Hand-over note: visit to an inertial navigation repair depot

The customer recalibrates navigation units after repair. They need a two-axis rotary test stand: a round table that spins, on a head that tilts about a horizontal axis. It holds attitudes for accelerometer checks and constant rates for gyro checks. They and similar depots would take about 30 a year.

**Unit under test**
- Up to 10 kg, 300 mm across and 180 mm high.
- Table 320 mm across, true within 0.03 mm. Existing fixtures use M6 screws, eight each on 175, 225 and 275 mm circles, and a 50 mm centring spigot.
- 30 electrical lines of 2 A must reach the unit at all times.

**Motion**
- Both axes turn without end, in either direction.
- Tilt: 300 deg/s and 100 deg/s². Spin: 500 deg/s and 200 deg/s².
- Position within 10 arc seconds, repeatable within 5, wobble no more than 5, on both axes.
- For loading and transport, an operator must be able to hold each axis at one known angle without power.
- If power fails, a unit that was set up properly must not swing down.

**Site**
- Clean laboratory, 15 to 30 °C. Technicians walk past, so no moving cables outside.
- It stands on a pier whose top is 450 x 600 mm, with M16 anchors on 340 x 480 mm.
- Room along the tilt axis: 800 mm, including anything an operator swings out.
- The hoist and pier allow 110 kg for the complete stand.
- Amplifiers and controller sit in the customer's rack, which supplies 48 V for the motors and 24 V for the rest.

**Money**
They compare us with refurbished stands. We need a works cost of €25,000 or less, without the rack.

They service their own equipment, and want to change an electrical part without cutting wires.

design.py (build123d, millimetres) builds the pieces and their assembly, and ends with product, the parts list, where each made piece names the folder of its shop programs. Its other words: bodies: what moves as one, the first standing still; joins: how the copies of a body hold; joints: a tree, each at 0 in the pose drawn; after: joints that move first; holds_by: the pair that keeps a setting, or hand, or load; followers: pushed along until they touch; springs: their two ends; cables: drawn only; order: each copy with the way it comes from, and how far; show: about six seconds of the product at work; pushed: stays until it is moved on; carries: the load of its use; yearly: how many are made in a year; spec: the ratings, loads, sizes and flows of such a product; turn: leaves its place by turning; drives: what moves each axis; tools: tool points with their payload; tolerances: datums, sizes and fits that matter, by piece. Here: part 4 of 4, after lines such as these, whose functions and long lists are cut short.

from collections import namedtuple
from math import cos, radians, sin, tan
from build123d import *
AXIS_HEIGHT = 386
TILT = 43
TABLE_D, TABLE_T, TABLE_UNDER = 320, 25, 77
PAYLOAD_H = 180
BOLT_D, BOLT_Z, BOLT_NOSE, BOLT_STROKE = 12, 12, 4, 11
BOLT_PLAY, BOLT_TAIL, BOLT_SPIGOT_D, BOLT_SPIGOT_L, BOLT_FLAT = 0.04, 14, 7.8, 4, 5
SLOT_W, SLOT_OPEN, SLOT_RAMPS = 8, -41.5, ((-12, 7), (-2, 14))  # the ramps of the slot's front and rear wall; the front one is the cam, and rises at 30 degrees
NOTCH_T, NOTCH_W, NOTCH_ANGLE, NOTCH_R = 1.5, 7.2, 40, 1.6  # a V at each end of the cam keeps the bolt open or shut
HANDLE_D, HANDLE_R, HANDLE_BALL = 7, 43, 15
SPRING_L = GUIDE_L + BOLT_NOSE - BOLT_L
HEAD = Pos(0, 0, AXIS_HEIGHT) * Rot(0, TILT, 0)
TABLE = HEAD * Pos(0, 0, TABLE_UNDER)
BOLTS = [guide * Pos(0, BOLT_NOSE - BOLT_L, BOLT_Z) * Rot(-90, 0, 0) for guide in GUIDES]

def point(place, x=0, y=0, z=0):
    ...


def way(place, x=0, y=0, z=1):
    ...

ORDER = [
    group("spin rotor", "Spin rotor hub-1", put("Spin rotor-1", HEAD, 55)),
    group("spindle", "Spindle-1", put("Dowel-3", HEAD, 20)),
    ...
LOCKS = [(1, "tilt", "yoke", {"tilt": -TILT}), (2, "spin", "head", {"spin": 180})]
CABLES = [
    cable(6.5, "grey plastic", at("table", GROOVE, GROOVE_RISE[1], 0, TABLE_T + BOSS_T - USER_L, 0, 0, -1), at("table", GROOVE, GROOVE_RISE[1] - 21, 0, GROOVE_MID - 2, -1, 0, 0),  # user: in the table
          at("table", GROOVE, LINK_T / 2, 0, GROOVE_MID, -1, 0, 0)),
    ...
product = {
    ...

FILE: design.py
    "joints": [
        {"name": "tilt", "type": "hinge", "on": "yoke", "moves": "head", "at": [0, 0, AXIS_HEIGHT], "axis": [0, 1, 0]},
        {"name": "spin", "type": "hinge", "on": "head", "moves": "table", "at": point(TABLE), "axis": way(HEAD)},
        *({"name": f"{axis} lock", "type": "turn-slide", "on": on, "moves": f"{axis} bolt", "at": point(BOLTS[k - 1], z=BOLT_TAIL), "axis": way(BOLTS[k - 1]),
           "range": {"turn": [0, 180], "slide": [HANDLE_D - SLOT_W - NOTCH_T, BOLT_STROKE]}, "after": after, "holds_by": [f"Lock handle-{k}", f"Lock guide-{k}"]} for k, axis, on, after in LOCKS),
    ],
    "followers": [{"joint": f"{axis} lock.slide", "between": [f"Lock handle-{k}", f"Lock guide-{k}"], "pushed": True} for k, axis, _, _ in LOCKS],
    "springs": [{"copy": f"Lock spring-{k}", "from": [on, point(BOLTS[k - 1], z=-SPRING_L)], "to": [f"{axis} bolt", point(BOLTS[k - 1])]} for k, axis, on, _ in LOCKS],
    "drives": [
        {"joint": "tilt", "by": ["Tilt stator-1", "Tilt rotor-1"], "rated": 28, "peak": 60, "speed": 300, "brake": False},
        {"joint": "spin", "by": ["Spin stator-1", "Spin rotor-1"], "rated": 8, "peak": 22, "speed": 500, "brake": False},
    ],
    "tools": [{"on": "Table-1", "at": point(TABLE, z=TABLE_T), "payload_kg": 10}],
    # These pairs are screwed together on the bench, reamed through for their dowels, marked, parted and washed before the bearings and encoders go in.
    "tolerances": {"together": [["Lock hub", "Drive trunnion"], *(["Head housing", name] for name in ("Drive trunnion", "Idle trunnion", "Read head plate"))]},
    "cables": CABLES,
    "order": ORDER,
    "show": [
        {"move": {"tilt": -TILT, "spin": 180}, "seconds": 1}, {"move": {"tilt lock.turn": 180, "spin lock.turn": 180}, "seconds": 0.5}, {"move": {"tilt lock.turn": 0, "spin lock.turn": 0}, "seconds": 0.5},
        {"move": {"tilt": 90 - TILT, "spin": 360}, "seconds": 1.2}, {"move": {"tilt": 360, "spin": 720}, "seconds": 3},
    ],
    "carries": [{"on": ["Table-1"], "newtons": 100}],
    "spec": {"grams": 110000, "size": [None, 686, None], "volts": 48,
             "loads": [{"on": "Table-1", "newtons": 100, "way": [0, 0, -1], "at": point(TABLE, z=TABLE_T + PAYLOAD_H / 2)}]},
}
